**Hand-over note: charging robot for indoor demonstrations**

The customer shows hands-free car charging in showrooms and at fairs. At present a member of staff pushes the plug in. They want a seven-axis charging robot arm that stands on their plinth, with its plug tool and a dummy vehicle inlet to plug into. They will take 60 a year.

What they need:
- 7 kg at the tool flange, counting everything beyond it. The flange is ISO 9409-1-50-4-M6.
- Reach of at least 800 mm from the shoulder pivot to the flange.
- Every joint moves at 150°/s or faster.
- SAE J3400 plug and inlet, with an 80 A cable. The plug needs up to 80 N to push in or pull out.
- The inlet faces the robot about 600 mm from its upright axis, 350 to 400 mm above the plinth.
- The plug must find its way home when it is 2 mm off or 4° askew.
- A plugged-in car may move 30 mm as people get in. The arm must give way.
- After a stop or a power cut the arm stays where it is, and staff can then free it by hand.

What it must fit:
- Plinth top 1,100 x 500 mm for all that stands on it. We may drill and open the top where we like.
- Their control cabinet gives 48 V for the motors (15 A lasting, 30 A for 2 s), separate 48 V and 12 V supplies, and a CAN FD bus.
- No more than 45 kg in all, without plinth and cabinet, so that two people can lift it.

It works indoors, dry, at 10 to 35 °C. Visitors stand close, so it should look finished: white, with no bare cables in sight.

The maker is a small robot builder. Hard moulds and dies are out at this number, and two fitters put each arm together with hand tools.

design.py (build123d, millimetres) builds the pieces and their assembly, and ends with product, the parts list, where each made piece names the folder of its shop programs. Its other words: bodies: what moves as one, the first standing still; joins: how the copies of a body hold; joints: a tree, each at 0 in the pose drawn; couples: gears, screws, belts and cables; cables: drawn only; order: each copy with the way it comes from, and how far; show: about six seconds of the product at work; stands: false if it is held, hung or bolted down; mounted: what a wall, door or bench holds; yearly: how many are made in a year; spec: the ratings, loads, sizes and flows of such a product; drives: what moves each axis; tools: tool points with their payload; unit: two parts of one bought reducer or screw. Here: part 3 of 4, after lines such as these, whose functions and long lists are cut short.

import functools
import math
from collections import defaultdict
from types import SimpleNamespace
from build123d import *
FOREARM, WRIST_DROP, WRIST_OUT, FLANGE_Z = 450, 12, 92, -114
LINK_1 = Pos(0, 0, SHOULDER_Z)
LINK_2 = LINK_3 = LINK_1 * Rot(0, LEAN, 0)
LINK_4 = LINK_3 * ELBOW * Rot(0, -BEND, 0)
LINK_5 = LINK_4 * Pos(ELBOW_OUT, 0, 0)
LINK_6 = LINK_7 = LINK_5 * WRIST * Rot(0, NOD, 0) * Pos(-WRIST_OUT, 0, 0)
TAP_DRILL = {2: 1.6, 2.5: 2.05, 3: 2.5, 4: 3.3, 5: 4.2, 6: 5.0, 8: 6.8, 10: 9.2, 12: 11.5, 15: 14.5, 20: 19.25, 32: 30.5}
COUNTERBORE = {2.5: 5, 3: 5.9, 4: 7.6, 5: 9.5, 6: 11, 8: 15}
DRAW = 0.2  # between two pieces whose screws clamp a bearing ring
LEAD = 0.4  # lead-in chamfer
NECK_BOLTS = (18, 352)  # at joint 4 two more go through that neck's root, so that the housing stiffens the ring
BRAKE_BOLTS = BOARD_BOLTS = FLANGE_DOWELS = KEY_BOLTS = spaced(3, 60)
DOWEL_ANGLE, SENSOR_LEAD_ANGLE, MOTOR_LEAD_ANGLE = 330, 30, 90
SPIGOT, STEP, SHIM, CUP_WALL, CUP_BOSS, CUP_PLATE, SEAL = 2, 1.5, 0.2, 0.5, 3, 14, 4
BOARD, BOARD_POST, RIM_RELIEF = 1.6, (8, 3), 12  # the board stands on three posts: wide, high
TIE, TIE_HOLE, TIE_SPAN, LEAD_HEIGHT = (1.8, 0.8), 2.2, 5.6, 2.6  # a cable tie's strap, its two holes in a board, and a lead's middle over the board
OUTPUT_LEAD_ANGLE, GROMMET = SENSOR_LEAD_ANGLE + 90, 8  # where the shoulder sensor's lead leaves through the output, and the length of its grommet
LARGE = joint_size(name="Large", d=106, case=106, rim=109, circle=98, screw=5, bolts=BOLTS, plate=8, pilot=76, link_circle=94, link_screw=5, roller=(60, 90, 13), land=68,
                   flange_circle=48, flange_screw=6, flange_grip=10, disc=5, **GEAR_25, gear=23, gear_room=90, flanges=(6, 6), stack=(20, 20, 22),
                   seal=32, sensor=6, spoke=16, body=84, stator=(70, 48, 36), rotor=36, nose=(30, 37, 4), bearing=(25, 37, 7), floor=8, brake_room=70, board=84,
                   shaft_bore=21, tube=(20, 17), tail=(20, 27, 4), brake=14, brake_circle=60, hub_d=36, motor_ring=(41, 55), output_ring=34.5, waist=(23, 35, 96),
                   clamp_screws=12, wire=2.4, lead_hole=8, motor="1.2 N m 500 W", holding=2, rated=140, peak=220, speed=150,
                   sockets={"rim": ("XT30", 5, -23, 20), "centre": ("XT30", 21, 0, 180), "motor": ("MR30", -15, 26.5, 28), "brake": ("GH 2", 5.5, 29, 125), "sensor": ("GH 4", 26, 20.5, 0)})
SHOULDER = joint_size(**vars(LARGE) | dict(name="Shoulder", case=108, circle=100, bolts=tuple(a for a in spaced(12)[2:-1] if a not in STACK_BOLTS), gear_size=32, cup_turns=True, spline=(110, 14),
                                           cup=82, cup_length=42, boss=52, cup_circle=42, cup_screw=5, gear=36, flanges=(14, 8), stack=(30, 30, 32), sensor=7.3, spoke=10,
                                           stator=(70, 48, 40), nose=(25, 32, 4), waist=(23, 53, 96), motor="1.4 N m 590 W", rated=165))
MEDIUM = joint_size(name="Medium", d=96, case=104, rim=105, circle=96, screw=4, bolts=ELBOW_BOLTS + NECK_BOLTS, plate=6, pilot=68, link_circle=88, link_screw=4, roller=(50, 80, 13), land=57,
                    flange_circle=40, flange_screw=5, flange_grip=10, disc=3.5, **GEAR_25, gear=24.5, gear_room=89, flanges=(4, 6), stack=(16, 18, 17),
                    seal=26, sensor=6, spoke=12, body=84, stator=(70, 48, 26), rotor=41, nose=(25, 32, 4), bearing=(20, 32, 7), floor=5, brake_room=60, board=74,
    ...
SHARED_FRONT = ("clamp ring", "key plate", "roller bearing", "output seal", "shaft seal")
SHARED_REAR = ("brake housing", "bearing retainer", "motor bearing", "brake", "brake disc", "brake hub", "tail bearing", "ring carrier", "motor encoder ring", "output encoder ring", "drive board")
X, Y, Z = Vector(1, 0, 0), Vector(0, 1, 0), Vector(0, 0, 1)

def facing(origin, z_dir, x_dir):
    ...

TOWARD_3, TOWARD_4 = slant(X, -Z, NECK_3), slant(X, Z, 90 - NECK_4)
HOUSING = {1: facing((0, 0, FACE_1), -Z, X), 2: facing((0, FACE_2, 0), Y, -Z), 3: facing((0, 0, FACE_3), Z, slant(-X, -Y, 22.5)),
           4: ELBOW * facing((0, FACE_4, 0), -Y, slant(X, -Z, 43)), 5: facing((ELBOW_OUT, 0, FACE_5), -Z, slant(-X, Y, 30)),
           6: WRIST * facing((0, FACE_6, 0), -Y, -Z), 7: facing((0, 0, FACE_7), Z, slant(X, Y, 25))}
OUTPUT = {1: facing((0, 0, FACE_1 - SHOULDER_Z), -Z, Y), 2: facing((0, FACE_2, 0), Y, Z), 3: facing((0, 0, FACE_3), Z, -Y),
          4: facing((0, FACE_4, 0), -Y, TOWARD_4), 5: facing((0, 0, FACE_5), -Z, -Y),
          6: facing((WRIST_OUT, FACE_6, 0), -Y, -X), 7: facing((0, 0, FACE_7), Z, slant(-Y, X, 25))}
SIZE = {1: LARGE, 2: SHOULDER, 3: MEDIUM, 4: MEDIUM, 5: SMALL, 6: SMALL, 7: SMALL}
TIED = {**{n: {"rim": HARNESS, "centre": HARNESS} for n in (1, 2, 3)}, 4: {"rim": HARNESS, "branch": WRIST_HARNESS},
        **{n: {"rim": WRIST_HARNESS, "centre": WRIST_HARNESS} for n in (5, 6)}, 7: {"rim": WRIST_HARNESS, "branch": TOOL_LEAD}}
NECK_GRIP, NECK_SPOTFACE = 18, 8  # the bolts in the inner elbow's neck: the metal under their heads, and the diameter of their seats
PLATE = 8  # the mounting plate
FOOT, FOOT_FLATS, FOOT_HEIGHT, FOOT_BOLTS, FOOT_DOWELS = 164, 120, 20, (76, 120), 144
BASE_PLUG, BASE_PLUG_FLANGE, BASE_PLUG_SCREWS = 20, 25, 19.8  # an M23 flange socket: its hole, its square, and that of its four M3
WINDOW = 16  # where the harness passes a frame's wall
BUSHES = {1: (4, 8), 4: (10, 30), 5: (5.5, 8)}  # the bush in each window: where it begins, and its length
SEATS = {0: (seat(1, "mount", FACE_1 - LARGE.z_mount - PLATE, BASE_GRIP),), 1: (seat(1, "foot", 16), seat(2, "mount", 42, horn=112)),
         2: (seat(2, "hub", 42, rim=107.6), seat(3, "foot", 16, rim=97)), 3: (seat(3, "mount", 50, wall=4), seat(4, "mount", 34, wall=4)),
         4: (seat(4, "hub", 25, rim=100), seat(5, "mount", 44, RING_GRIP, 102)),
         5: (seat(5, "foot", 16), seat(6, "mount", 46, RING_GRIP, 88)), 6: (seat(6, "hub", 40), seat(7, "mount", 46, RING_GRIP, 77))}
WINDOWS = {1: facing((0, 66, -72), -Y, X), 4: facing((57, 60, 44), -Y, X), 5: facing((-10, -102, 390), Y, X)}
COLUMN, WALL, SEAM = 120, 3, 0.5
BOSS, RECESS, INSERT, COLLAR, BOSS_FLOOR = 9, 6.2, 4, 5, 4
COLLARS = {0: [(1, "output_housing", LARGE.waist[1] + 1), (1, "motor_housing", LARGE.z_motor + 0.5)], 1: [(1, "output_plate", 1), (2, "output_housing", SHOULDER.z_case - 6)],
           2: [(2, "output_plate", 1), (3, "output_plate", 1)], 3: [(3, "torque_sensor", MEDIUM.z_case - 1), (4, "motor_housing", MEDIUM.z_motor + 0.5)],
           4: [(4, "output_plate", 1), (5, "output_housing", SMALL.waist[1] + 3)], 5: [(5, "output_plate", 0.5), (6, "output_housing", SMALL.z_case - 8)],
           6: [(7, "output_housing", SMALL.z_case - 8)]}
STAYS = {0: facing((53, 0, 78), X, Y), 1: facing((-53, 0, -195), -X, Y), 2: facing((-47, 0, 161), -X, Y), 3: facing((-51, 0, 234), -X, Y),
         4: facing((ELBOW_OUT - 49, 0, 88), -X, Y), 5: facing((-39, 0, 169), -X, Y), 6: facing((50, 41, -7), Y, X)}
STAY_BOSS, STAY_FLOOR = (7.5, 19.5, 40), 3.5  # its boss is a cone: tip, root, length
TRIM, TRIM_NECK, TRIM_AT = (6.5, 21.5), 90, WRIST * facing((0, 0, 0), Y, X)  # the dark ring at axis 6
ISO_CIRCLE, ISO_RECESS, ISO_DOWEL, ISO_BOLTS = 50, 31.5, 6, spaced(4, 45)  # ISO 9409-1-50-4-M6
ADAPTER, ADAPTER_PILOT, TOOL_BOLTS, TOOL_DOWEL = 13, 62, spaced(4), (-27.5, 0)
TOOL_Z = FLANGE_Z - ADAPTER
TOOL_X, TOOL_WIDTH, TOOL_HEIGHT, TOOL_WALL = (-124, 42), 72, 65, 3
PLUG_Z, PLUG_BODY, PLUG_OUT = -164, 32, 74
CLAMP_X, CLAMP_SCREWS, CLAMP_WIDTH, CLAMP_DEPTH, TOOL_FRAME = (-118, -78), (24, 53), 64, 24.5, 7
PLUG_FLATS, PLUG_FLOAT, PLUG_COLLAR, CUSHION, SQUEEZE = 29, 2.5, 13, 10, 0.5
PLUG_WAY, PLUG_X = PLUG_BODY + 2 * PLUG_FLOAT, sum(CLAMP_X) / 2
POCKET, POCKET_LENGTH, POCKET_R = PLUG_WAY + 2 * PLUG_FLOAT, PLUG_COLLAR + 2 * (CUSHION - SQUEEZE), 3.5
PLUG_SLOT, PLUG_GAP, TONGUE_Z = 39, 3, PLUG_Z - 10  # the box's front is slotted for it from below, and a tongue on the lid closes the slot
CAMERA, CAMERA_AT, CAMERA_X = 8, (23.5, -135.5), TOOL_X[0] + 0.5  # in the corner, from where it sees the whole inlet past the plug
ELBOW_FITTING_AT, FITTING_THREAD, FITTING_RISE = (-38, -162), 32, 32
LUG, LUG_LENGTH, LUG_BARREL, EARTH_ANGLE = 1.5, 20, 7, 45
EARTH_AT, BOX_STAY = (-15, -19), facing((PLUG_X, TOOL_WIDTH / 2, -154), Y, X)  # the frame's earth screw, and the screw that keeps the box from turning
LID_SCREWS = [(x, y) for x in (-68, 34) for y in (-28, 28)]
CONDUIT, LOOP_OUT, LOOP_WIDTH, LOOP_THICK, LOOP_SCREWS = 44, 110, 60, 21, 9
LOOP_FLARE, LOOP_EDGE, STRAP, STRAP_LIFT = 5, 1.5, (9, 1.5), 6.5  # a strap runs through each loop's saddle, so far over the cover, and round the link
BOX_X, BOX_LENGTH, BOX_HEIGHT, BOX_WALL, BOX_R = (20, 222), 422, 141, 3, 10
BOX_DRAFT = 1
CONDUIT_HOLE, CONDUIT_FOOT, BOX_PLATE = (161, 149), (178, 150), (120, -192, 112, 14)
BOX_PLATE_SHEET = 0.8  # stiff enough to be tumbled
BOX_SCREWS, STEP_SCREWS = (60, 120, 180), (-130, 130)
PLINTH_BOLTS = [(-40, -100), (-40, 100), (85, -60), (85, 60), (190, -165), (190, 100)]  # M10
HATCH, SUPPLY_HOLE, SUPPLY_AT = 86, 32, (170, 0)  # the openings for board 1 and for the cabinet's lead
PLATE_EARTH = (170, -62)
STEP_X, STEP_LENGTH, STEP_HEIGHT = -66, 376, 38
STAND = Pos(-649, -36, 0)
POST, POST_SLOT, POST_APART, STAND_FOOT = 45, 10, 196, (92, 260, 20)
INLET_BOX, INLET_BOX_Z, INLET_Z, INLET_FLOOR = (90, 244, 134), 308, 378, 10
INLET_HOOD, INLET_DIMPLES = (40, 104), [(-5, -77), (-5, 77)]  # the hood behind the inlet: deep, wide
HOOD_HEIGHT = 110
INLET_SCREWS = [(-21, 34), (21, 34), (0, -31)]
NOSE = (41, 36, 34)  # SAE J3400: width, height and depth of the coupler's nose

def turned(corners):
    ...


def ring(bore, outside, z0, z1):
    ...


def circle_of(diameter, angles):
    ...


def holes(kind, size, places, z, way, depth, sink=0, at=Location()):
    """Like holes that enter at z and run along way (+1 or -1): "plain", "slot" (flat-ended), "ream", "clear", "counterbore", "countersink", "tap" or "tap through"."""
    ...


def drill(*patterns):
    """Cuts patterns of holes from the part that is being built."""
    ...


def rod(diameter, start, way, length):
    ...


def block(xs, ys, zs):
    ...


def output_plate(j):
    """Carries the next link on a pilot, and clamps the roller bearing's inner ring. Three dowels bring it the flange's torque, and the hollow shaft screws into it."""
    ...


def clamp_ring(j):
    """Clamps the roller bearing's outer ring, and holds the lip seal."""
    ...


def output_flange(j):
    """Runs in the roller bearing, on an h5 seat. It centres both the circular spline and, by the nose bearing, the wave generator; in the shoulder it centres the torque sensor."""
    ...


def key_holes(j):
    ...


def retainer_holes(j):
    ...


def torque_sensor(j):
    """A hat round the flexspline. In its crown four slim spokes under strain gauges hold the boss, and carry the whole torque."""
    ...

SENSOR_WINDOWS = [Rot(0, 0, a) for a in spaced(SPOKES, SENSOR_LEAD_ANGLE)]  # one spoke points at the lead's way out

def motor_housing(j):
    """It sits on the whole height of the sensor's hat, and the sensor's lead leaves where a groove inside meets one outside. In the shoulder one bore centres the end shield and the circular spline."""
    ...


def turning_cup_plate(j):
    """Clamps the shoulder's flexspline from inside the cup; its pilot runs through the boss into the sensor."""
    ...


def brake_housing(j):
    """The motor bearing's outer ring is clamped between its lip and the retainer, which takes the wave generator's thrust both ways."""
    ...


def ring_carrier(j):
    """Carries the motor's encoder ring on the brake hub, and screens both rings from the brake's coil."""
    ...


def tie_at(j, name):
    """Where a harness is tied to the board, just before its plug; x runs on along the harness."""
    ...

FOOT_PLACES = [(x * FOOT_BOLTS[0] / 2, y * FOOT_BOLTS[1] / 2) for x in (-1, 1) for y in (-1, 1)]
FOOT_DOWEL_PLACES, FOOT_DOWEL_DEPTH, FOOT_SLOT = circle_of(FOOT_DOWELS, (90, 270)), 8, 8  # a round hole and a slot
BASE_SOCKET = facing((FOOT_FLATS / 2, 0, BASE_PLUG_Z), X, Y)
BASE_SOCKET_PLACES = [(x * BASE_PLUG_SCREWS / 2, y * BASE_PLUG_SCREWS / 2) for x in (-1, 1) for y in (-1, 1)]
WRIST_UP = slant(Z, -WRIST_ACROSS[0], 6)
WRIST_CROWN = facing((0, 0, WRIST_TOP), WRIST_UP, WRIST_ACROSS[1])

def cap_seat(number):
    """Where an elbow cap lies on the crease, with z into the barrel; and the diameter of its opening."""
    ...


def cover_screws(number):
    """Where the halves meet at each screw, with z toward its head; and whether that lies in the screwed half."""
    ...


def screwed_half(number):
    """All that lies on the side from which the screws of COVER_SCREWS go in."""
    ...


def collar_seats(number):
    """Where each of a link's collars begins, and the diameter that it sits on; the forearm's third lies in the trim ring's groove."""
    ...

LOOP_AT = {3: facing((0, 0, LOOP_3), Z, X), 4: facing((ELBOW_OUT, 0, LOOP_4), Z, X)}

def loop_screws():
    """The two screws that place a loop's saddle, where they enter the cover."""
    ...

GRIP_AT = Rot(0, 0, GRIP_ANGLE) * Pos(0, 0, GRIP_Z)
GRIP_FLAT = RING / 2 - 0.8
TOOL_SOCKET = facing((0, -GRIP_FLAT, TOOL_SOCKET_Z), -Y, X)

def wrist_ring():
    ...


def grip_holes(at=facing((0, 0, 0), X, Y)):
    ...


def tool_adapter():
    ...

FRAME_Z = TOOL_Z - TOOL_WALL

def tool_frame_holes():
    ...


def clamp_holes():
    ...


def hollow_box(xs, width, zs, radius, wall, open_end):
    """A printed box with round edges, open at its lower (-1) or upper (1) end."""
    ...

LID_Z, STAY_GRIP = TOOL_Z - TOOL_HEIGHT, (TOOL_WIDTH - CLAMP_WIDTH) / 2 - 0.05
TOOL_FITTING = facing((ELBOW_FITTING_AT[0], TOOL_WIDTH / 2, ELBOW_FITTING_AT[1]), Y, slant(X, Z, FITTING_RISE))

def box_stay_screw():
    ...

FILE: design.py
def make_plug_box():
    with BuildPart() as part:
        add(hollow_box(TOOL_X, TOOL_WIDTH, (LID_Z, TOOL_Z), 5, TOOL_WALL, -1))
        with Locations(*((x, y * 1.05, LID_Z + 2.5) for x, y in LID_SCREWS)):
            Box(10, 9, 10, align=(Align.CENTER, Align.CENTER, Align.MIN))
        add(BOX_STAY * rod(12, -Z, -Z, STAY_GRIP - 1))
        add([rod(ADAPTER_PILOT + 2.4, Z * TOOL_Z, -Z, TOOL_WALL), rod(CAMERA + 0.3, (TOOL_X[0], *CAMERA_AT), X, 5), TOOL_FITTING * rod(FITTING_THREAD + 0.4, Z, -Z, 5)], mode=Mode.SUBTRACT)
        with BuildSketch(Plane.YZ.offset(TOOL_X[0])):
            with Locations((0, LID_Z)):
                SlotCenterToCenter(2 * (PLUG_Z - LID_Z), PLUG_SLOT, rotation=90)
        extrude(amount=5, mode=Mode.SUBTRACT)
        drill(holes("plain", INSERT, LID_SCREWS, LID_Z + 2.5, 1, 7), box_stay_screw())
    return part.part


def make_plug_box_lid():
    with BuildPart() as part:
        with BuildSketch(Plane.XY.offset(LID_Z)):
            with Locations((sum(TOOL_X) / 2, 0)):
                RectangleRounded(TOOL_X[1] - TOOL_X[0] - 2 * TOOL_WALL - 0.5, TOOL_WIDTH - 2 * TOOL_WALL - 0.5, 2)
        extrude(amount=2.5)
        with BuildSketch(Plane.YZ.offset(TOOL_X[0])):
            with Locations((0, (LID_Z + TONGUE_Z) / 2)):
                Rectangle(PLUG_SLOT - 0.5, TONGUE_Z - LID_Z)
            with Locations((0, PLUG_Z)):
                Circle(PLUG_SLOT / 2, mode=Mode.SUBTRACT)
        extrude(amount=TOOL_WALL + 1)
        drill(holes("countersink", 3, LID_SCREWS, LID_Z, 1, 2.5))
    return part.part


def nose_outline(grow=0):
    """SAE J3400: broad above, round the two power pins, and narrower below."""
    width, height = NOSE[0] + 2 * grow, NOSE[1] + 2 * grow
    with BuildSketch() as face:
        Trapezoid(width + 6, height, 72, rotation=180)
        fillet(face.vertices(), 12 + grow)
    return face.sketch


POWER_PINS, SIGNAL_PINS = [(-9.5, 5), (9.5, 5)], [(-8, -8.5), (0, -10), (8, -8.5)]


def shank_outline(less=0):
    with BuildSketch() as face:
        Circle(PLUG_BODY / 2 - less)
        Rectangle(POCKET, PLUG_FLATS - 2 * less, mode=Mode.INTERSECT)
    return face.sketch


def make_plug():
    """The coupler, along z from the box's front: its shank with the flats and the collar that it is mounted by, its shoulder and the nose with the latch pocket."""
    neck_z = PLUG_OUT - NOSE[2]
    with BuildPart() as part:
        extrude(Pos(0, 0, -62) * shank_outline(), 62 + PLUG_GAP, dir=Z)
        with BuildSketch(Plane.XY.offset(TOOL_X[0] - PLUG_X)):
            RectangleRounded(PLUG_WAY, PLUG_WAY, 8)
        extrude(amount=PLUG_COLLAR / 2, both=True)
        chamfer([e for face in part.faces(Select.LAST).filter_by(Plane.XY) if face.inner_wires() for e in face.outer_wire().edges()], 1)
        with BuildSketch(Plane.XY.offset(PLUG_GAP)):
            RectangleRounded(48, 46, 16)
        with BuildSketch(Plane.XY.offset(neck_z)):
            RectangleRounded(45, 41, 15)
        loft()
        extrude(Plane.XY.offset(neck_z) * nose_outline(), NOSE[2], dir=Z)
        chamfer(part.edges().group_by(Axis.Z)[-1], 1.5)
        drill(holes("plain", 10, POWER_PINS, PLUG_OUT, -1, 28), holes("plain", 4, SIGNAL_PINS, PLUG_OUT, -1, 22))
        add([rod(7, (-30, -2.6, PLUG_OUT - 1), X, 60), block((-5, 5), (-22, -15), (neck_z + 8, neck_z + 16))], mode=Mode.SUBTRACT)
    return part.part


def cushion_outline():
    with BuildSketch() as face:
        Rectangle(POCKET, POCKET / 2, align=(Align.CENTER, Align.MIN))
        add(shank_outline(SQUEEZE), mode=Mode.SUBTRACT)
        fillet(face.vertices().filter_by(lambda v: v.Y < 0.1 or abs(v.X) > PLUG_BODY / 2), 0.5)
    return face.sketch


def make_plug_cushion():
    """Soft rubber, 30 Shore A, drawn as it is cut. Four of them centre and clock the plug and take its push and pull; it can shift 2.5 and tilt 5 degrees each way."""
    with BuildPart() as part:
        extrude(cushion_outline(), CUSHION, dir=Z)
    return part.part


def make_ring_terminal():
    """Its barrel points along y."""
    with BuildPart() as part:
        with BuildSketch():
            Circle(5.5)
            Rectangle(LUG_BARREL - 1, LUG_LENGTH / 2, align=(Align.CENTER, Align.MIN))
            Circle(6.4 / 2, mode=Mode.SUBTRACT)
        extrude(amount=-LUG)
        add(block((-LUG_BARREL / 2, LUG_BARREL / 2), (8, LUG_LENGTH), (-LUG_BARREL, 0)))
    return part.part


def make_camera():
    return turned([(0, -0.5), (5, -0.5), (5, 0), (CAMERA, 0, 0.5), (CAMERA, -36), (0, -36)])


def make_elbow_fitting():
    with BuildPart() as part:
        add(turned([(0, -11), (FITTING_THREAD, -11), (FITTING_THREAD, 0), (42, 0), (42, 27), (0, 27)]))
        with Locations((0, 0, 27)):
            Sphere(23)
        add(rod(CONDUIT + 6, (12, 0, 27), X, 22))
        add(rod(44, (0, 0, 27), X, 13))
        add([rod(26, Z * -11, Z, 40), rod(30, (-10, 0, 27), X, 30), rod(CONDUIT + 0.5, (18, 0, 27), X, 20)], mode=Mode.SUBTRACT)
    return part.part


def make_fitting_nut():
    with BuildPart() as part:
        with BuildSketch():
            RegularPolygon(19, 6, major_radius=False)
            Circle(FITTING_THREAD / 2, mode=Mode.SUBTRACT)
        extrude(amount=5)
    return part.part


def make_straight_fitting():
    return turned([(26, -7.5), (FITTING_THREAD, -7.5), (FITTING_THREAD, 0), (CONDUIT + 6, 0), (CONDUIT + 6, 30, 1), (CONDUIT + 0.5, 30), (CONDUIT + 0.5, 8), (26, 8)])


def make_tool_socket():
    """With its protecting cap."""
    return turned([(0, -5.5), (10, -5.5), (10, 0), (15, 0), (15, 5), (12, 6), (12, 13, 1.5), (0, 13)])


def base_socket_holes(at=Location()):
    return holes("clear", 3, BASE_SOCKET_PLACES, 2.5, -1, 2.5, at=at)


def make_base_socket():
    """Its tail goes through the base's hole with the board's plugs on, and the flange is screwed down without turning."""
    with BuildPart() as part:
        with BuildSketch():
            RectangleRounded(BASE_PLUG_FLANGE, BASE_PLUG_FLANGE, 2.5)
        extrude(amount=2.5)
        add(turned([(0, -6), (BASE_PLUG - 0.4, -6, LEAD), (BASE_PLUG - 0.4, 1), (21, 1), (21, 24, LEAD), (18, 24), (18, 10), (0, 10)]))
        drill(base_socket_holes())
    return part.part


# ================================================================ conduit loops
LOOP_CAP_PLACES = [(0, side * (LOOP_WIDTH - 7) / 2) for side in (-1, 1)]
LOOP_SPLIT = facing((LOOP_OUT, 0, 0), X, Z)


def loop_foot_holes():
    deep = LOOP_OUT - COLUMN / 2
    return [holes("counterbore", 3, [(0, 0)], deep, -1, deep + 1, deep - 3, at=at) for at in loop_screws()]


def loop_cap_holes():
    return holes("clear", 3, LOOP_CAP_PLACES, BOSS_FLOOR, -1, BOSS_FLOOR, at=LOOP_SPLIT)


def loop(keep):
    """One side of a loop; its bore is flared, so that the conduit's ribs slide through."""
    with BuildPart() as part:
        with BuildSketch():
            Rectangle(LOOP_OUT, LOOP_WIDTH, align=(Align.MIN, Align.CENTER))
            with Locations((LOOP_OUT, 0)):
                Circle(LOOP_WIDTH / 2)
                Circle(CONDUIT / 2 + 1, mode=Mode.SUBTRACT)
        extrude(amount=LOOP_THICK / 2, both=True)
        fillet([e for face in part.faces().filter_by(Plane.XY) for e in face.inner_wires()[0].edges()], LOOP_FLARE)
        fillet([e for face in part.faces().filter_by(Plane.XY) for e in face.outer_wire().edges() if e.center().X > 1], LOOP_EDGE)
        split(bisect_by=Plane.YZ.offset(LOOP_OUT), keep=keep)
    return part.part


def make_loop_foot():
    with BuildPart() as part:
        add(loop(Keep.BOTTOM))
        with BuildSketch():
            Circle(COLUMN / 2 + 0.3)
            with Locations((LOOP_OUT - 25, -21), (LOOP_OUT - 25, 21)):
                Circle(2.5)  # for a cable tie
        extrude(amount=LOOP_THICK / 2, both=True, mode=Mode.SUBTRACT)
        add(ring(COLUMN + 2 * STRAP_LIFT, COLUMN + 2 * (STRAP_LIFT + STRAP[1] + 1), -STRAP[0] / 2 - 0.5, STRAP[0] / 2 + 0.5), mode=Mode.SUBTRACT)
        drill(*loop_foot_holes(), holes("plain", INSERT, LOOP_CAP_PLACES, 0, -1, 6, at=LOOP_SPLIT))
    return part.part


def make_loop_cap():
    """The seats of its screws are open to the rim."""
    with BuildPart() as part:
        add(loop(Keep.TOP))
        with BuildSketch(Plane(LOOP_SPLIT).offset(BOSS_FLOOR)):
            for place in LOOP_CAP_PLACES:
                SlotCenterPoint(Vector(place) * 2, place, COUNTERBORE[3])
        extrude(amount=LOOP_WIDTH / 2, mode=Mode.SUBTRACT)
        drill(loop_cap_holes())
    return part.part


def make_loop_strap():
    """It takes the conduit's pull round the whole link, and draws the covers on to their joint. Its buckle is left out."""
    edge = math.degrees(math.asin(LOOP_WIDTH / (COLUMN + 2 * STRAP_LIFT)))
    with BuildPart() as part:
        with BuildSketch():
            for grow, mode in ((STRAP[1], Mode.ADD), (0, Mode.SUBTRACT)):
                link, saddle = COLUMN + 0.3 + 2 * grow, COLUMN + 2 * (STRAP_LIFT + grow)
                leaves = edge + math.degrees(math.acos(link / saddle))
                with BuildLine():
                    over, round_link = ThreePointArc(*circle_of(saddle, (-edge, 0, edge))), ThreePointArc(*circle_of(link, (leaves, 180, -leaves)))
                    Line(over @ 1, round_link @ 0)
                    Line(round_link @ 1, over @ 0)
                make_face(mode=mode)
        extrude(amount=STRAP[0] / 2, both=True)
    return part.part


# ================================================================ mounting plate, base box and step
PLATE_END = BOX_LENGTH / 2 - BOX_WALL - 0.3
PLATE_LEFT = STEP_X + WALL + 0.2
BOX_BACK = facing((0, PLATE_END, PLATE / 2), Y, X)
STEP_SIDE = facing((PLATE_LEFT, 0, PLATE / 2), -X, Y)


def plate_outline():
    right, notch, short = BOX_X[1] - BOX_WALL - 1, BOX_X[0] + BOX_WALL + 1, STEP_LENGTH / 2 - WALL - 1
    with BuildSketch() as face:
        Polygon((PLATE_LEFT, -short), (notch, -short), (notch, -PLATE_END), (right, -PLATE_END), (right, PLATE_END), (notch, PLATE_END), (notch, short), (PLATE_LEFT, short), align=None)
        fillet(face.vertices().filter_by(lambda v: abs(v.X - notch) > 1 or abs(v.Y) > short + 1), BOX_R - 1)
        with Locations(*PLINTH_BOLTS):
            Circle(11 / 2, mode=Mode.SUBTRACT)
        Circle(HATCH / 2, mode=Mode.SUBTRACT)
        with Locations(SUPPLY_AT):
            Circle(SUPPLY_HOLE / 2, mode=Mode.SUBTRACT)
    return face.sketch


def plate_holes():
    return [holes("tap through", 8, FOOT_PLACES, PLATE, -1, PLATE), holes("ream", 6, FOOT_DOWEL_PLACES, PLATE, -1, PLATE), holes("tap through", FITTING_THREAD, [CONDUIT_FOOT], PLATE, -1, PLATE),
            holes("tap through", 6, [PLATE_EARTH], PLATE, -1, PLATE), holes("tap", 4, [(x, 0) for x in BOX_SCREWS], 0, -1, 8, at=BOX_BACK), holes("tap", 4, [(y, 0) for y in STEP_SCREWS], 0, -1, 8, at=STEP_SIDE)]


def make_mounting_plate():
    with BuildPart() as part:
        extrude(plate_outline(), PLATE, dir=Z)
        drill(*plate_holes())
    return part.part


def box_form(inset=0, below=0):
    """The base box's outside; with inset, the shape of its forming tool."""
    grow = below * math.tan(math.radians(BOX_DRAFT)) - inset
    with BuildPart() as part:
        with BuildSketch(Plane.XY.offset(-below)):
            with Locations((sum(BOX_X) / 2, 0)):
                RectangleRounded(BOX_X[1] - BOX_X[0] + 2 * grow, BOX_LENGTH + 2 * grow, BOX_R + 2 + grow)
        extrude(amount=BOX_HEIGHT - inset + below, taper=BOX_DRAFT)
        fillet(part.edges().group_by(Axis.Z)[-1], BOX_R - 2 - inset)
    return part.part


# The openings in the wall behind the column and the step: half width and height
BOX_WINDOWS = [(COLUMN / 2 - 2, BOX_HEIGHT - BOX_R), (STEP_LENGTH / 2 - WALL, STEP_HEIGHT - 5)]


def box_window():
    with BuildSketch(Plane.YZ) as face:
        for half, height in BOX_WINDOWS:
            RectangleRounded(2 * half, 2 * height, 6.5)
    return face.sketch


def box_holes():
    return holes("clear", 4, [(x, 0) for x in BOX_SCREWS], BOX_WALL + 0.3, -1, BOX_WALL + 0.3, at=BOX_BACK)


def make_base_box():
    with BuildPart() as part:
        add(box_form())
        add(box_form(BOX_WALL, 1), mode=Mode.SUBTRACT)
        add([rod(COLUMN + 2, Z * (BOX_WINDOWS[0][1] - 7), Z, 50), rod(CONDUIT + 8, (*CONDUIT_HOLE, 100), Z, 50)], mode=Mode.SUBTRACT)
        extrude(box_window(), BOX_X[0] + 8, dir=X, mode=Mode.SUBTRACT)
        drill(box_holes())
    return part.part


def make_step():
    """Hides the robot's foot on the inlet's side."""
    with BuildPart() as part:
        add(hollow_box((STEP_X, BOX_X[0] + 20), STEP_LENGTH, (0, STEP_HEIGHT), 6, WALL, -1))
        split(bisect_by=Plane.YZ.offset(BOX_X[0] - 0.3), keep=Keep.BOTTOM)
        add([rod(COLUMN - 8, Z * 20, Z, 30), block((0, BOX_X[0]), (-COLUMN / 2 + 4, COLUMN / 2 - 4), (20, 50))], mode=Mode.SUBTRACT)
        drill(holes("clear", 4, [(y, 0) for y in STEP_SCREWS], 5, -1, 6, at=STEP_SIDE))
    return part.part


def make_box_plate():
    with BuildPart() as part:
        with BuildSketch():
            RectangleRounded(*BOX_PLATE[2:], 3)
        extrude(amount=BOX_PLATE_SHEET)
    return part.part


# ================================================================ inlet stand
POST_PLACES = [(0, -POST_APART / 2), (0, POST_APART / 2)]
POST_LENGTH = INLET_BOX_Z - STAND_FOOT[2]
INLET_FACE = facing((INLET_BOX[0] / 2, 0, INLET_Z), X, Y)
FLOOR_TOP, BULKHEADS = INLET_BOX_Z + INLET_FLOOR, (-42, 42)
FLOOR_SCREWS = [(x, y) for x in (-34, 34) for y in BULKHEADS]
FOOT_HOLES, FOOT_SINK, FOOT_SLEEVE, SLEEVE_FLANGE = [(x, y) for x in (-34, 34) for _, y in POST_PLACES], 10, 12, 1.5


def post_section():
    """45 x 45 profile, slot 10."""
    with BuildSketch() as face:
        RectangleRounded(POST, POST, 3)
        Circle(TAP_DRILL[8] / 2, mode=Mode.SUBTRACT)
        with PolarLocations(POST / 2, 4):
            Polygon((1, -POST_SLOT / 2), (1, POST_SLOT / 2), (-5, POST_SLOT / 2), (-5, 10), (-8.5, 10), (-14, 4.5), (-14, -4.5), (-8.5, -10), (-5, -10), (-5, -POST_SLOT / 2), align=None, mode=Mode.SUBTRACT)
        with GridLocations(POST - 13, POST - 13, 2, 2):
            RectangleRounded(7, 7, 1.5, mode=Mode.SUBTRACT)
    return face.sketch


def post_holes():
    return [holes("tap through", 8, [(0, 0)], 0, 1, 18), holes("tap through", 8, [(0, 0)], POST_LENGTH, -1, 18)]


def make_post():
    with BuildPart() as part:
        extrude(post_section(), POST_LENGTH, dir=Z)
        drill(*post_holes())
    return part.part


def stand_foot_holes():
    return [holes("counterbore", 8, POST_PLACES, 0, 1, STAND_FOOT[2], FOOT_SINK), holes("plain", FOOT_SLEEVE, POST_PLACES, 0, 1, STAND_FOOT[2]), holes("tap", 6, FOOT_HOLES, 0, 1, 13.5)]


def make_foot_sleeve():
    """Takes the screw's pull off the plastic."""
    flange, shank, front = COUNTERBORE[8] - 0.2, FOOT_SLEEVE - 0.1, FOOT_SINK - SLEEVE_FLANGE
    return turned([(8.4, front), (flange, front), (flange, FOOT_SINK), (shank, FOOT_SINK), (shank, STAND_FOOT[2], LEAD), (8.4, STAND_FOOT[2])])


def make_stand_foot():
    with BuildPart() as part:
        with BuildSketch():
            RectangleRounded(*STAND_FOOT[:2], 8)
        extrude(amount=STAND_FOOT[2])
        fillet(part.edges().group_by(Axis.Z)[-1], 3)
        drill(*stand_foot_holes())
    return part.part


def inlet_floor_outline():
    with BuildSketch() as face:
        RectangleRounded(INLET_BOX[0] - 2 * WALL - 0.4, INLET_BOX[1] - 2 * WALL - 0.4, 6)
    return face.sketch


def inlet_floor_holes():
    return [holes("clear", 8, POST_PLACES, FLOOR_TOP, -1, INLET_FLOOR), holes("clear", 3, FLOOR_SCREWS, INLET_BOX_Z, 1, INLET_FLOOR)]


def make_inlet_floor():
    with BuildPart() as part:
        extrude(Plane.XY.offset(INLET_BOX_Z) * inlet_floor_outline(), INLET_FLOOR, dir=Z)
        drill(*inlet_floor_holes())
    return part.part


def make_inlet_box():
    with BuildPart() as part:
        add(hollow_box((-INLET_BOX[0] / 2, INLET_BOX[0] / 2), INLET_BOX[1], (INLET_BOX_Z, INLET_BOX_Z + INLET_BOX[2]), 8, WALL, -1))
        back, top = -INLET_BOX[0] / 2, INLET_BOX_Z + INLET_BOX[2]
        add(block((back - INLET_HOOD[0], back + WALL), (-INLET_HOOD[1] / 2, INLET_HOOD[1] / 2), (top - HOOD_HEIGHT, top)))
        add(block((back, 0), (-INLET_HOOD[1] / 2, INLET_HOOD[1] / 2), (top - WALL, top)))
        add(block((back - INLET_HOOD[0] + WALL, 0), (WALL - INLET_HOOD[1] / 2, INLET_HOOD[1] / 2 - WALL), (top - HOOD_HEIGHT + WALL, top - WALL)), mode=Mode.SUBTRACT)
        with BuildSketch(Plane.XY.offset(FLOOR_TOP)):  # two bulkheads take the plug's push down to the floor
            with Locations(*((0, y) for y in BULKHEADS)):
                Rectangle(INLET_BOX[0] - WALL, WALL)
        extrude(amount=INLET_BOX[2] - INLET_FLOOR - WALL / 2 - 1)
        add([rod(BOSS, (x, y, FLOOR_TOP), Z, 12) for x, y in FLOOR_SCREWS] + [INLET_FACE * rod(BOSS, (x, y, -1), -Z, 8) for x, y in INLET_SCREWS])
        add(INLET_FACE * rod(52.5, Z, -Z, 12), mode=Mode.SUBTRACT)
        drill(holes("plain", INSERT, INLET_SCREWS, 0, -1, 7, at=INLET_FACE), holes("plain", INSERT, FLOOR_SCREWS, FLOOR_TOP, 1, 7), holes("slot", RECESS, INLET_DIMPLES, top, -1, 1))
    return part.part


def make_inlet():
    """The vehicle's side of the coupler, with its black face plate."""
    with BuildPart() as part:
        with BuildSketch():
            Circle(37.5)
            with Locations((0, 24)):
                RectangleRounded(58, 42, 7)
        extrude(amount=3)
        add(ring(0, 52, -44, 0))
        extrude(Plane.XY.offset(3) * nose_outline(0.6), NOSE[2] + 2, dir=-Z, mode=Mode.SUBTRACT)
        add(turned([(0, 3), (56, 3), (48, 0.5), (0, 0.5)]), mode=Mode.SUBTRACT)
        add([rod(8, (x, y, -34), Z, 24) for x, y in POWER_PINS] + [rod(2.5, (x, y, -34), Z, 18) for x, y in SIGNAL_PINS])
        drill(holes("countersink", 3, INLET_SCREWS, 3, -1, 3))
    return part.part


# ================================================================ where every copy sits, and how it gets there
places, bodies, joins, order = defaultdict(list), defaultdict(list), [], []
LINKS = {0: Location(), 1: LINK_1, 2: LINK_2, 3: LINK_3, 4: LINK_4, 5: LINK_5, 6: LINK_6, 7: LINK_7}
BODY = {0: "base", **{n: f"link {n}" for n in range(1, 8)}}
AXES = {1: "base turn", 2: "shoulder", 3: "upper arm roll", 4: "elbow", 5: "forearm roll", 6: "wrist pitch", 7: "flange roll"}
HOLDER = {1: 0, 2: 1, 3: 3, 4: 3, 5: 4, 6: 5, 7: 6}  # the link that holds each joint's housing; joint 3 is turned round
DRIVEN = {1: 1, 2: 2, 3: 2, 4: 4, 5: 5, 6: 6, 7: 7}
FIXED = {n: LINKS[HOLDER[n]] * HOUSING[n] for n in AXES}
TURNING = {n: LINKS[DRIVEN[n]] * OUTPUT[n] for n in AXES}


def point(at, p=(0, 0, 0)):
    return [round(v, 3) for v in (at * Pos(p)).position]


def direction(at, v):
    return [round(c, 5) for c in (at * Pos(v)).position - at.position]


def put(name, at, body):
    """One more copy of a piece; gives the copy's name."""
    places[name].append(at)
    bodies[body].append(f"{name}-{len(places[name])}")
    return bodies[body][-1]


def come(copies, at=None, *moves):
    """A step of the order: the copies come in along these moves, listed from their place outward."""
    step = {"put": copies if isinstance(copies, list) else [copies]}
    if len(moves) == 1:
        step.update({"from": direction(at, moves[0].normalized()), "travel": round(moves[0].length, 1)})
    elif moves:
        step["path"] = [direction(at, move) for move in moves]
    return step

def group(name, steps):
    order.append({"group": name, "steps": steps})
    return f"@{name}"


def screws(h, length, at, body):
    """Screws in a pattern of holes, and their step."""
    name = f"{'Countersunk' if h.kind == 'countersink' else 'Screw'} M{h.size}x{length}"
    seats = [at * h.at * Pos(x, y, h.z + h.way * h.sink) * Rot(180 if h.way > 0 else 0, 0, 0) for x, y in h.places]
    return [come([put(name, place, body) for place in seats], seats[0], Z * (length + h.sink + 50))]


def inserts(seats, host, body):
    copies = [put("Insert", at, body) for at in seats]
    joins.extend([copy, host, "press"] for copy in copies)
    return [come(copy, at, Z * 12) for copy, at in zip(copies, seats)]


def build_joint(n):
    """One joint, from the motor outward. Its screws are of class 12.9 and go in with threadlocker, and the faces round the grease with sealant.
    On the bench, key plate, board, hollow shaft, ring carrier and brake unscrew in turn; the gear then opens from the front."""
    j, fixed, turning, still, out, fast = SIZE[n], FIXED[n], TURNING[n], BODY[HOLDER[n]], BODY[DRIVEN[n]], f"rotor {n}"

    def piece(name):
        return f"{(LARGE if j is SHOULDER and name in SHARED_FRONT + SHARED_REAR else j).name} {name}"

    c, setback = SimpleNamespace(), j.z_rear - LARGE.z_rear if j is SHOULDER else 0
    standing, output = (("end shield, wave washer, circular spline", "cup plate, flexspline, friction shim, torque sensor") if j.cup_turns else
                        ("cup plate, flexspline, friction shim, torque sensor", "wave washer, circular spline"))
    for body, at, names in ((still, fixed, f"output housing, clamp ring, {standing}, motor housing, stator, brake housing, bearing retainer, brake"),
                            (out, turning, f"output plate, output flange, hollow shaft, key plate, cable liner, {output}"),
                            (fast, fixed, "motor shaft, rotor, wave generator, brake hub, brake disc, ring carrier")):
        for name in names.split(", "):
            setattr(c, name.replace(" ", "_"), put(piece(name), at * Pos(0, 0, setback * (name in SHARED_REAR)), body))

    def bearing(name, z, inner, outer):
        return [put(f"{piece(name)} inner", fixed * Pos(0, 0, z), inner), put(f"{piece(name)} outer", fixed * Pos(0, 0, z), outer)]

    def rear(copies, travel=150):
        return come(copies, fixed, Z * travel)

    def front(copies, travel=80):
        return come(copies, fixed, Z * -travel)

    roller, tail = bearing("roller bearing", j.z_roller, out, still), bearing("tail bearing", j.z_tail, out, fast)
    nose, second = bearing("nose bearing", j.z_nose, fast, still if j.cup_turns else out), bearing("motor bearing", j.z_bearing, fast, still)
    output_seal = put(piece("output seal"), fixed * Pos(0, 0, j.plate + 0.5), still)
    shaft_seal = put(piece("shaft seal"), fixed * Pos(0, 0, j.z_seal), still)
    motor_ring, output_ring = put(piece("motor encoder ring"), fixed * Pos(0, 0, j.z_rings), fast), put(piece("output encoder ring"), turning * Pos(0, 0, j.z_rings), out)
    c.board = put(piece("drive board"), fixed * Pos(0, 0, j.z_board), still)
    stack_dowel = put(f"Dowel 3x{j.stack[1]}", fixed * Pos(*circle_of(j.circle, [DOWEL_ANGLE])[0], j.z_case - 5), still)
    link_dowel = put("Dowel 3x10", turning * Pos(j.link_circle / 2, 0, -4.5), out)
    flange_dowels = [put(f"Dowel {j.flange_screw}x12", turning * Pos(x, y, j.z_roller + SPIGOT + DRAW - 6), out) for x, y in circle_of(j.flange_circle, FLANGE_DOWELS)]
    # Bearings, seals and dowels are drawn at their nominal sizes in their k5, K7 and m6 fits
    joins.extend([*pair, "press"] for pair in ((roller[1], c.output_housing), (nose[0], c.motor_shaft if j.cup_turns else c.wave_generator), (c.wave_generator, c.motor_shaft),
                                               (second[0], c.motor_shaft), (second[1], c.brake_housing), (tail[1], c.brake_hub), (c.brake_hub, c.motor_shaft), (output_seal, c.clamp_ring),
                                               (shaft_seal, c.end_shield if j.cup_turns else c.cup_plate),
                                               (stack_dowel, c.output_housing), (link_dowel, c.output_plate), *((dowel, c.output_flange) for dowel in flange_dowels)))
    joins.extend([*pair, "glue"] for pair in ((c.stator, c.motor_housing), (c.rotor, c.motor_shaft), (motor_ring, c.ring_carrier), (output_ring, c.hollow_shaft), (c.cable_liner, c.hollow_shaft)))

    brake_end = group(f"brake housing {n}", [come(c.brake_housing), rear(second), rear(c.bearing_retainer), *screws(retainer_holes(j), 6, fixed, still)])
    shaft = group(f"rotor {n}", [come(c.motor_shaft), *[front(nose)] * j.cup_turns, rear(c.rotor), rear(brake_end), rear(c.brake_hub), rear(tail)])
    housing = group(f"output housing {n}", [come(c.output_housing), front(roller), front(c.clamp_ring), *screws(clamp_ring(j)[1][0], 10, fixed, still), front(output_seal), rear(stack_dowel)])
    spline_screws = screws(output_flange(j)[1][0], 12 if j is MEDIUM else 2 * j.spline_screw + 2, turning, out)
    stack_screws = screws(motor_housing(j)[1][1], j.stack[0], fixed, still)
    plate = [front(c.output_plate), *screws(output_plate(j)[1][0], 10 + j.flange_grip, turning, out), front(link_dowel)]
    if j.cup_turns:
        lead_way = turning * Rot(0, 0, OUTPUT_LEAD_ANGLE)
        gauges, grommet = put("Gauge bridge", lead_way * Pos(j.gauge_circle / 2, 0, j.z_gauges) * Rot(180, 0, 0), out), put("Lead grommet", lead_way * Pos(j.flange_circle / 2, 0, -SPIGOT), out)
        joins.extend([*pair, "glue"] for pair in ((gauges, c.torque_sensor), (grommet, c.output_plate), (c.end_shield, c.motor_housing)))
        shield = group(f"end shield {n}", [come(c.end_shield), front(shaft_seal), rear(c.wave_washer)])
        sensor = group(f"sensor {n}", [come(c.torque_sensor), front(gauges, 20)])
        cup = group(f"cup {n}", [come(c.flexspline), rear(c.cup_plate), front(c.friction_shim)])
        # The gear is built on its output bearing, the sensor's lead drawn through flange and plate. Its splines are meshed while the cup is still round; it then slides over the wave generator
        gear = group(f"gear {n}", [come(c.output_flange), front(flange_dowels), rear(sensor), *spline_screws, rear(cup),
                                   *screws(turning_cup_plate(j)[1][0], 16, turning, out), front(housing), *plate, front(grommet, 20), rear(c.circular_spline)])
        gearing = [front(shield), front(c.wave_generator), front(gear), *stack_screws]
    else:
        gauges = put("Gauge bridge", fixed * Rot(0, 0, SENSOR_LEAD_ANGLE) * Pos(j.gauge_circle / 2, 0, j.z_gauges), still)
        potting = [put(piece("window seal"), fixed * turn, still) for turn in SENSOR_WINDOWS]
        joins.extend([copy, c.torque_sensor, "glue"] for copy in (gauges, *potting))
        cup = group(f"sensor {n}", [come(c.torque_sensor), rear(gauges, 20), {**come(potting), "in_place": "poured"}, front(c.friction_shim), front(c.flexspline), front(c.cup_plate),
                                    front(shaft_seal), *screws(torque_sensor(j)[1][0], 12, fixed, still)])
        flange = group(f"flange {n}", [come(c.output_flange), front(flange_dowels), rear(c.wave_washer)])
        # The splines are meshed in the open, the cup still round; the wave generator goes in last, while the shaft is still free to turn
        gearing = [front(cup), front(c.circular_spline), front(c.wave_generator), front(nose), front(flange), *spline_screws, front(housing), *stack_screws, *plate]
    carrier = group(f"ring carrier {n}", [come(c.ring_carrier), rear(motor_ring)])
    # The ties go through the board while both its sides can be reached, and stay open until the harness is laid
    ties = [put(f"Cable tie {d:g}", fixed * Pos(0, 0, j.z_board) * tie_at(j, name), still) for name, d in TIED[n].items()]
    joins.extend([tie, c.board, "tie"] for tie in ties)
    board = group(f"board {n}", [come(c.board), {**come(ties), "in_place": "threaded"}])
    tube = group(f"hollow shaft {n}", [come(c.hollow_shaft), rear(output_ring), front(c.cable_liner, 180)])
    brake_holes = holes("counterbore", 3, circle_of(j.brake_circle, BRAKE_BOLTS), j.z_brake + j.brake, -1, j.brake, 3.5)
    c.group = group(f"joint {n}", [
        come(c.motor_housing), rear(c.stator), rear(shaft), *screws(brake_housing(j)[1][0], 25, fixed, still), *gearing,
        # The brake is held open by its coil while its disc slides on to the flats
        rear([c.brake, c.brake_disc]), *screws(brake_holes, 16 if j.floor > 6 else 14, fixed, still), rear(carrier), *screws(ring_carrier(j)[1][0], 6, fixed, fast),
        rear(tube, 180), front(c.key_plate), *screws(key_holes(j), 6, turning, out), rear(board), *screws(holes("clear", 2.5, circle_of(j.rear_circle, BOARD_BOLTS), j.z_board + BOARD, -1, BOARD), 6, fixed, still)])
    return c


def seat_screws(link, s):
    """The ring of screws between a frame and a joint."""
    reach, sets = s.j.stack[2] if s.kind == "mount" else s.j.plate // 2 * 2, [(s.bolts, s.grip), *[(NECK_BOLTS, NECK_GRIP)] * (s is SEATS[3][1])]
    return [step for angles, grip in sets for step in screws(holes("clear", s.screw, circle_of(s.circle, angles), grip, -1, grip, at=s.at), grip + reach, LINKS[link], BODY[link])]


def fit_joint(n):
    """The steps that bolt a joint into its frame."""
    return [come(J[n].group, FIXED[n], Z * -150), *seat_screws(HOLDER[n], SEATS[HOLDER[n]][0 if n in (1, 3) else 1])]


def build_link(link, name, *numbers, more=lambda: []):
    """A frame with its bush, and with those joints that go into it on the bench."""
    steps = [come(put(name, LINKS[link], BODY[link]))]
    if link in WINDOWS:
        (start, length), at = BUSHES[link], LINKS[link] * WINDOWS[link]
        bush = put(f"Cable bush {WINDOW}x{length}", at * Pos(0, 0, start), BODY[link])
        joins.append([bush, f"{name}-1", "glue"])
        steps.append(come(bush, at, Z * -40))
    return group(name, steps + [step for n in numbers for step in fit_joint(n)] + more())


def fit_tapes(link):
    hosts = [getattr(J[n], piece) for n, piece, _ in COLLARS[link]] + ["Trim ring-1"]
    tapes = [put(f"Collar tape {d}", LINKS[link] * at, BODY[link]) for at, d in collar_seats(link)]
    joins.extend([tape, host, "glue"] for tape, host in zip(tapes, hosts))
    return {**come(tapes), "in_place": "wound"}


def fit_half(link, name, screwed, *moves):
    """The steps that lay one half round a link; the half that has the stay is screwed to the frame."""
    at, body = LINKS[link], BODY[link]
    half, seats = put(name, at, body), [at * place for place, head in cover_screws(link) if head != screwed]
    if link in LOOP_AT and screwed == (link == 3):
        seats += [at * LOOP_AT[link] * place * Pos(0, 0, -0.5) for place in loop_screws()]
    steps = [come(group(half, [come(half), *inserts(seats, half, body)]) if seats else half, at, *moves)]
    if screwed_half(link).is_inside(STAYS[link].position) == screwed:
        steps += screws(holes("clear", 3, [(0, 0)], STAY_FLOOR, -1, STAY_FLOOR, at=STAYS[link]), 10, at, body)
    return steps


def seam_screws(link):
    return [step for place, _ in cover_screws(link) for step in screws(holes("clear", 3, [(0, 0)], BOSS_FLOOR, -1, BOSS_FLOOR, at=place), 8, LINKS[link], BODY[link])]


def fit_cap(link, name, *covers):
    cap = put(name, LINKS[link], BODY[link])
    joins.extend([cap, f"{cover_name}-1", "snap"] for cover_name in covers)
    return come(cap, LINKS[link] * cap_seat(link)[0], Z * -50)


def fit_loop(link):
    at, body = LINKS[link] * LOOP_AT[link], BODY[link]
    foot = put("Loop foot", at, body)
    ready = group(foot, [come(foot), *inserts([at * LOOP_SPLIT * Pos(x, y, 0) for x, y in LOOP_CAP_PLACES], foot, body)])
    order.append(come(ready, at, X * 60))
    for hole in loop_foot_holes():
        order.extend(screws(hole, 8, at, body))
    strap = put("Loop strap", at, body)
    joins.append([strap, foot, "tie"])
    order.append({**come(strap), "in_place": "tied"})
    order.extend([come(put("Loop cap", at, body), at, X * 60), *screws(loop_cap_holes(), 8, at, body)])


def fit_earth(at, body):
    """A toothed ring terminal under a screw of its own, on a spot that is masked from the coat."""
    return [come(put("Earth terminal", at, body), at, Z * -70), *screws(holes("clear", 6, [(0, 0)], -LUG, 1, LUG), 8, at, body)]


HOME, TAPE = Location(), 0.1
BASE_EARTH, TOOL_EARTH = Pos(*PLATE_EARTH, PLATE) * Rot(0, 180, 0), Pos(*EARTH_AT, FRAME_Z - TOOL_FRAME) * Rot(0, 0, EARTH_ANGLE)
J = {n: build_joint(n) for n in AXES}

# The base, on its plate
order.append(come(put("Mounting plate", HOME, "base")))
foot_dowels = [put("Dowel 6x14", Pos(x, y, 1), "base") for x, y in FOOT_DOWEL_PLACES]
joins.extend([dowel, "Mounting plate-1", "press"] for dowel in foot_dowels)
supply_bush = put(f"Cable bush {SUPPLY_HOLE}x{PLATE}", Pos(SUPPLY_AT), "base")
joins.append([supply_bush, "Mounting plate-1", "glue"])
order += [come(foot_dowels, HOME, Z * 30), come(supply_bush, HOME, Z * 30), come(put("Conduit foot fitting", Pos(*CONDUIT_FOOT, PLATE), "base"), HOME, Z * 30)]
order.append(come(build_link(0, "Base", 1), HOME, Z * 50))
order += screws(holes("clear", 8, FOOT_PLACES, FOOT_HEIGHT, -1, 12), 20, HOME, "base")
order += [come(put("Supply socket", BASE_SOCKET, "base"), HOME, X * 30), *screws(base_socket_holes(BASE_SOCKET), 8, HOME, "base"), *fit_earth(BASE_EARTH, "base")]
order += [fit_tapes(0), *fit_half(0, "Base back cover", True, X * 130), *fit_half(0, "Base front cover", False, X * -130), *seam_screws(0)]
order += [come(put("Base box", HOME, "base"), HOME, Z * 200), *screws(box_holes(), 10, HOME, "base"),
          come(put("Box name plate", Pos(*BOX_PLATE[:2], BOX_HEIGHT + TAPE), "base"), HOME, Z * 20),
          come(put("Step", HOME, "base"), HOME, X * -100), *screws(holes("clear", 4, [(y, 0) for y in STEP_SCREWS], WALL + 0.2, -1, WALL, at=STEP_SIDE), 10, HOME, "base")]
joins.append(["Box name plate-1", "Base box-1", "glue"])

# The bare arm, link by link. Each tube's foot is screwed down before anything stands over its screws.
# The two covers in the elbow's fold go on with their links; they lie over no board, and come off when the elbow is straight.
BACK_3, BELLY_4 = Y.cross(TOWARD_3) * -1, Y.cross(TOWARD_4) * -1
order += [come(build_link(1, "Shoulder frame"), HOME, Z * 60), *seat_screws(1, SEATS[1][0]), *fit_joint(2)]
upper_arm = build_link(3, "Inner elbow frame", 3, 4, more=lambda: [come(put("Upper arm frame", LINK_2, "link 2"), LINK_2, Z * -60), *seat_screws(2, SEATS[2][1])])
order += [come(upper_arm, LINK_2, Y * -200), *seat_screws(2, SEATS[2][0]), fit_tapes(3),
          *fit_half(3, "Inner elbow front cover", False, Vector(-12, 0, -4.3), Vector(-4, 0, -3), BACK_3 * -100, Y * -200)]
outer_elbow = build_link(4, "Outer elbow frame", 5, more=lambda: [fit_tapes(4), *fit_half(4, "Outer elbow lower cover", True, BELLY_4 * 130)])
order += [come(outer_elbow, LINK_4, Y * 180), *seat_screws(4, SEATS[4][0])]
order.append(come(build_link(5, "Forearm frame"), LINK_5, Z * 60))
order += [*seat_screws(5, SEATS[5][0]), *fit_joint(6), come(put("Trim ring", LINK_5 * TRIM_AT, "link 5"), LINK_5, Y * 60)]
order += [come(build_link(6, "Wrist frame", 7), LINK_6, Y * 160), *seat_screws(6, SEATS[6][0])]
grip_at = LINK_7 * GRIP_AT * Pos(GRIP_FLAT, 0, 0) * Rot(90, 0, 0)
wrist = group("wrist ring", [come(put("Wrist ring", LINK_7, "link 7")), come(put("Grip loop", grip_at, "link 7"), grip_at, X * 30), *screws(grip_holes(), 10, grip_at, "link 7"),
                             come(put("Tool socket", LINK_7 * TOOL_SOCKET, "link 7"), LINK_7, Y * -30)])
order += [come(wrist, LINK_7, Z * -80), *screws(wrist_ring()[1][0], 20, LINK_7, "link 7")]

# It is wired now, while all its boards lie open, board 1 from below: each harness is drawn on a wire through its hollow shaft and frame,
# and plugged in at both ends, and the ties are closed on it. The other covers go on once it has run, and come off again in the opposite order.
order += [fit_tapes(1), *fit_half(1, "Shoulder front cover", False, X * -130), *fit_half(1, "Shoulder back cover", True, Vector(55, 3, 0), (Y + Z) * 100), *seam_screws(1)]
order += [*fit_half(3, "Inner elbow back cover", True, BACK_3 * 130), *seam_screws(3), fit_cap(3, "Inner elbow cap", "Inner elbow back cover", "Inner elbow front cover")]
order += [*fit_half(4, "Outer elbow upper cover", False, BELLY_4 * -130), *seam_screws(4), fit_cap(4, "Outer elbow cap", "Outer elbow lower cover", "Outer elbow upper cover")]
order += [fit_tapes(2), *fit_half(2, "Upper arm front cover", False, X * -80, Y * -250),
          *fit_half(2, "Upper arm back cover", True, Vector(19, -3, 0), Vector(7, -4.5, 0), Vector(34, -30, 0), Y * -200), *seam_screws(2)]
order += [fit_tapes(5), *fit_half(5, "Forearm lower cover", True, X * -90, Y * -200), *fit_half(5, "Forearm upper cover", False, X * 130), *seam_screws(5),
          come(put("Arm name plate", LINK_5, "link 5"), LINK_5, Y * -30)]
joins.append(["Arm name plate-1", "Forearm upper cover-1", "glue"])
across = WRIST_UP.cross(X).normalized()
order += [fit_tapes(6), *fit_half(6, "Wrist inner cover", True, Y * -28, Vector(-10, -24, 0), X * -120), come(put("Wrist cap", LINK_6 * WRIST_CROWN, "link 6"), LINK_6, across * 100),
          *fit_half(6, "Wrist outer cover", False, across * 130), *seam_screws(6)]
fit_loop(3)
fit_loop(4)

# The tool
tool_dowel = put("Dowel 6x10", LINK_7 * Pos(ISO_CIRCLE / 2, 0, FLANGE_Z - 4), "link 7")
joins.append([tool_dowel, "Wrist ring-1", "press"])
order += [come(tool_dowel, LINK_7, Z * -30), come(put("Tool adapter", LINK_7, "link 7"), LINK_7, Z * -40), *screws(tool_adapter()[1][0], 16, LINK_7, "link 7")]
plug_box, fitting_at = put("Plug box", LINK_7, "link 7"), LINK_7 * TOOL_FITTING
box = group("plug box", [come(plug_box), *inserts([LINK_7 * Pos(x, y, LID_Z + 2.5) * Rot(180, 0, 0) for x, y in LID_SCREWS], plug_box, "link 7")])
PLUG_AT = LINK_7 * facing((TOOL_X[0], 0, PLUG_Z), -X, -Y)
frame_dowel = put("Dowel 4x16", LINK_7 * Pos(*TOOL_DOWEL, FRAME_Z - TOOL_FRAME), "link 7")
upper, lower = ([put("Plug cushion", PLUG_AT * Pos(0, 0, TOOL_X[0] - PLUG_X + z) * Rot(0, 0, turn), "link 7") for z in (-POCKET_LENGTH / 2, POCKET_LENGTH / 2 - CUSHION)] for turn in (0, 180))
clamp = group("plug clamp", [come(put("Plug clamp", LINK_7, "link 7")), come(lower, LINK_7, Z * 30)])
joins += [["Camera-1", "Tool frame-1", "glue"], [frame_dowel, "Tool adapter-1", "press"]]
order += [come(frame_dowel, LINK_7, Z * -30), come(box, LINK_7, Z * -40), come(put("Tool frame", LINK_7, "link 7"), LINK_7, Z * -82),
          *screws(tool_frame_holes()[0], 14, LINK_7, "link 7"), *screws(box_stay_screw(), 12, LINK_7, "link 7"), *fit_earth(LINK_7 * TOOL_EARTH, "link 7"),
          come(put("Camera", LINK_7 * facing((CAMERA_X, *CAMERA_AT), -X, Y), "link 7"), LINK_7, X * -50), come(upper, LINK_7, Z * -60),
          come(put("Charging plug", PLUG_AT, "link 7"), LINK_7, Z * -60), come(clamp, LINK_7, Z * -50), *screws(clamp_holes()[0], 20, LINK_7, "link 7"),
          come(put("Fitting nut", fitting_at * Pos(0, 0, -TOOL_WALL - 5) * Rot(0, 0, -FITTING_RISE), "link 7"), LINK_7, Z * -60), come(put("Conduit elbow fitting", fitting_at, "link 7"), fitting_at, Z * 40),
          come(put("Plug box lid", LINK_7, "link 7"), LINK_7, Z * -30), *screws(holes("countersink", 3, LID_SCREWS, LID_Z, 1, 2.5), 8, LINK_7, "link 7")]
joins += [[cushion, other, "clamp"] for cushions, half in ((upper, "Tool frame-1"), (lower, "Plug clamp-1")) for cushion in cushions for other in (half, "Charging plug-1")]

# The inlet stand
inlet_box = put("Inlet box", STAND, "base")
head = group("inlet box", [come(inlet_box), *inserts([STAND * INLET_FACE * Pos(x, y, 0) for x, y in INLET_SCREWS], inlet_box, "base"),
                           *inserts([STAND * Pos(x, y, FLOOR_TOP) * Rot(180, 0, 0) for x, y in FLOOR_SCREWS], inlet_box, "base"),
                           come(put("Vehicle inlet", STAND * INLET_FACE, "base"), HOME, X * 70), *screws(holes("countersink", 3, INLET_SCREWS, 3, -1, 3, at=INLET_FACE), 8, STAND, "base")])
stand = group("inlet stand", [come(put("Stand foot", STAND, "base")), come([put("Foot sleeve", STAND * Pos(x, y), "base") for x, y in POST_PLACES], HOME, Z * -30),
                              come([put("Post", STAND * Pos(x, y, STAND_FOOT[2]), "base") for x, y in POST_PLACES], HOME, Z * 30),
                              *screws(holes("clear", 8, POST_PLACES, FOOT_SINK - SLEEVE_FLANGE, 1, FOOT_SINK), 25, STAND, "base"), come(put("Inlet floor", STAND, "base"), HOME, Z * 30),
                              *screws(inlet_floor_holes()[0], 25, STAND, "base"), come(head, HOME, Z * 60),
                              *screws(inlet_floor_holes()[1], 14, STAND, "base")])
order.append(come(stand, HOME, X * -100))

# ================================================================ cables but for the conduit
# Three rails come from the controller's cabinet (left out) to the supply socket; all are PELV.
# - Motors: 48 V, 15 A and 30 A for 2 s, behind a slow 15 A fuse and a precharge resistor. The braking chopper lies on the arm's side of the contactors, and each board has its clamp diode.
#   Shoulder and elbow at their rated torque and full speed take 20 A together, which they do for a second at most; the controller plans each move within the rail's rating.
# - Brakes: 48 V, 0.9 A as they open in turn, behind a slow 1.25 A fuse. Gates: 12 V, 0.1 A, behind a 0.5 A fuse. No board can feed either, so a motor that is driven round keeps neither alive.
# - Each board makes 5 V, 0.25 A and 3.3 V, 0.1 A for its logic, from whichever 48 V is there.
# Stop circuit: the button is at the cabinet. Its two contactors, in series, open all three rails: no gate can be driven and all brakes close, whatever the boards' controllers do.
# Release: without mains or after a stop, a hold-to-run button at the cabinet puts its battery on the brakes' rail alone, and the axis chosen there is moved by hand.
# Harness: the motors' pair (1.5 mm2 on XT30 plugs, 15 A and 30 A for short), and five cores of 0.14 mm2 on a GH plug: the CAN FD pair, the gates' rail, and two for the brakes'.
# It runs from the supply socket to board 1, and on from board to board through the hollow shafts, which its plugs pass one after the other; it is tied down on both boards and twists between.
# Beyond board 4 the pair is 0.5 mm2 on Pico-Lock plugs, behind that board's 6.3 A fuse. The bus ends on 120 ohm in the cabinet and in the tool socket's cap.
# Its seven ETFE cores are drawn as one cable, up to the pair's plug
# Motors 1 to 7: the bridge of the joint's own board, by three wires in the brake housing's slot. Rated and peak: large 12 (shoulder 14) and 20 A (1.5 mm2, MR30), medium 8.6 and 14 A (1 mm2, MR30),
# small 2.7 and 5 A (0.5 mm2, four-way Pico-Lock). They are wound for 0.1, 0.096 and 0.11 N m/A, so at full speed their back EMF is 42, 40 and 42 V.
# No plug fits a socket that has other nets. A thermistor on each board cuts the current back as its housing gets hot.
# Brakes 1 to 7: 0.17 A to open and half of it to stay open, from the brakes' rail through the board's switch, by the brake lead in the same slot.
# They stay open while it charges: the drives carry the arm's weight and, by the torque sensors, yield to the vehicle; past 40 mm the charge ends and the plug is drawn.
# Torque sensors 1 to 7: 3.3 V gauge bridge to the board's amplifier, by the sensor lead in the housings' groove; the shoulder's comes back through the hollow shaft, and twists with the harness.
# They are zeroed before each approach, and follow the board's thermistor.
# Encoders, two a joint: absolute, read by two nonius chips on the board's front, without leads.
# Tool socket: 48 V behind board 7's 1 A fuse, and the bus. Camera: 5 V and USB, by its lead through the conduit.
# Charging plug: two cores of 80 A, an earth core, and pilot and seating switch in a signal lead, through the conduit to the charger, which holds their fuse, contactor and residual current breaker.
# The tool frame and the mounting plate lie beside these cores, and each has an earth lead of 10 mm2 on a screw of its own. The links hold PELV only, and the conduit is plastic.
SIGNAL_LEAD, THIN_LEAD, CHARGING_CORE, EARTH_CORE = 2.6, 1.4, 7, 6
cables = []

def via(link, p, way=None, at=HOME):
    """A point of a cable's way, in a link or in a frame on it."""
    return BODY[link], (LINKS[link] * at * Pos(p)).position, way and Vector(direction(LINKS[link] * at, Vector(way).normalized()))


def cable(d, finish, points):
    """Where a point gives no direction, the cable runs on the arc through its neighbours."""
    through = []
    for k, (body, p, way) in enumerate(points):
        if way is None:
            before, after = p - points[k - 1][1], points[k + 1][1] - p
            way = (before / before.length ** 2 + after / after.length ** 2).normalized()
        through.append([body, [round(v, 2) for v in p], [round(v, 4) for v in way]])
    cables.append({"d": d, "finish": finish, "through": through})


def in_joint(n, p, way=None):
    return via(HOLDER[n], p, way, HOUSING[n])


def socket(n, name):
    """From a harness's plug on a drive board through its tie."""
    at = HOUSING[n] * Pos(0, 0, SIZE[n].z_board + BOARD + LEAD_HEIGHT) * tie_at(SIZE[n], name)
    return [via(HOLDER[n], X * along, X, at) for along in (-1.5, 0)]


def arrive(n, *over):
    """To the board's outer socket, by way of these points over the board."""
    return [*(in_joint(n, Vector(p) + Z * (SIZE[n].z_board + BOARD)) for p in over), *turned_back(socket(n, "rim"))]


def through_shaft(n):
    """From the board's inner socket to the output face."""
    name, d = [item for item in TIED[n].items() if item[0] != "rim"][0]
    down = (tie_at(SIZE[n], name) * Pos(3 * d, 0, SIZE[n].z_board + BOARD + LEAD_HEIGHT - 3 * d)).position
    return [*socket(n, name), in_joint(n, down, -Z), via(DRIVEN[n], (0, 0, 0), -Z, OUTPUT[n])]
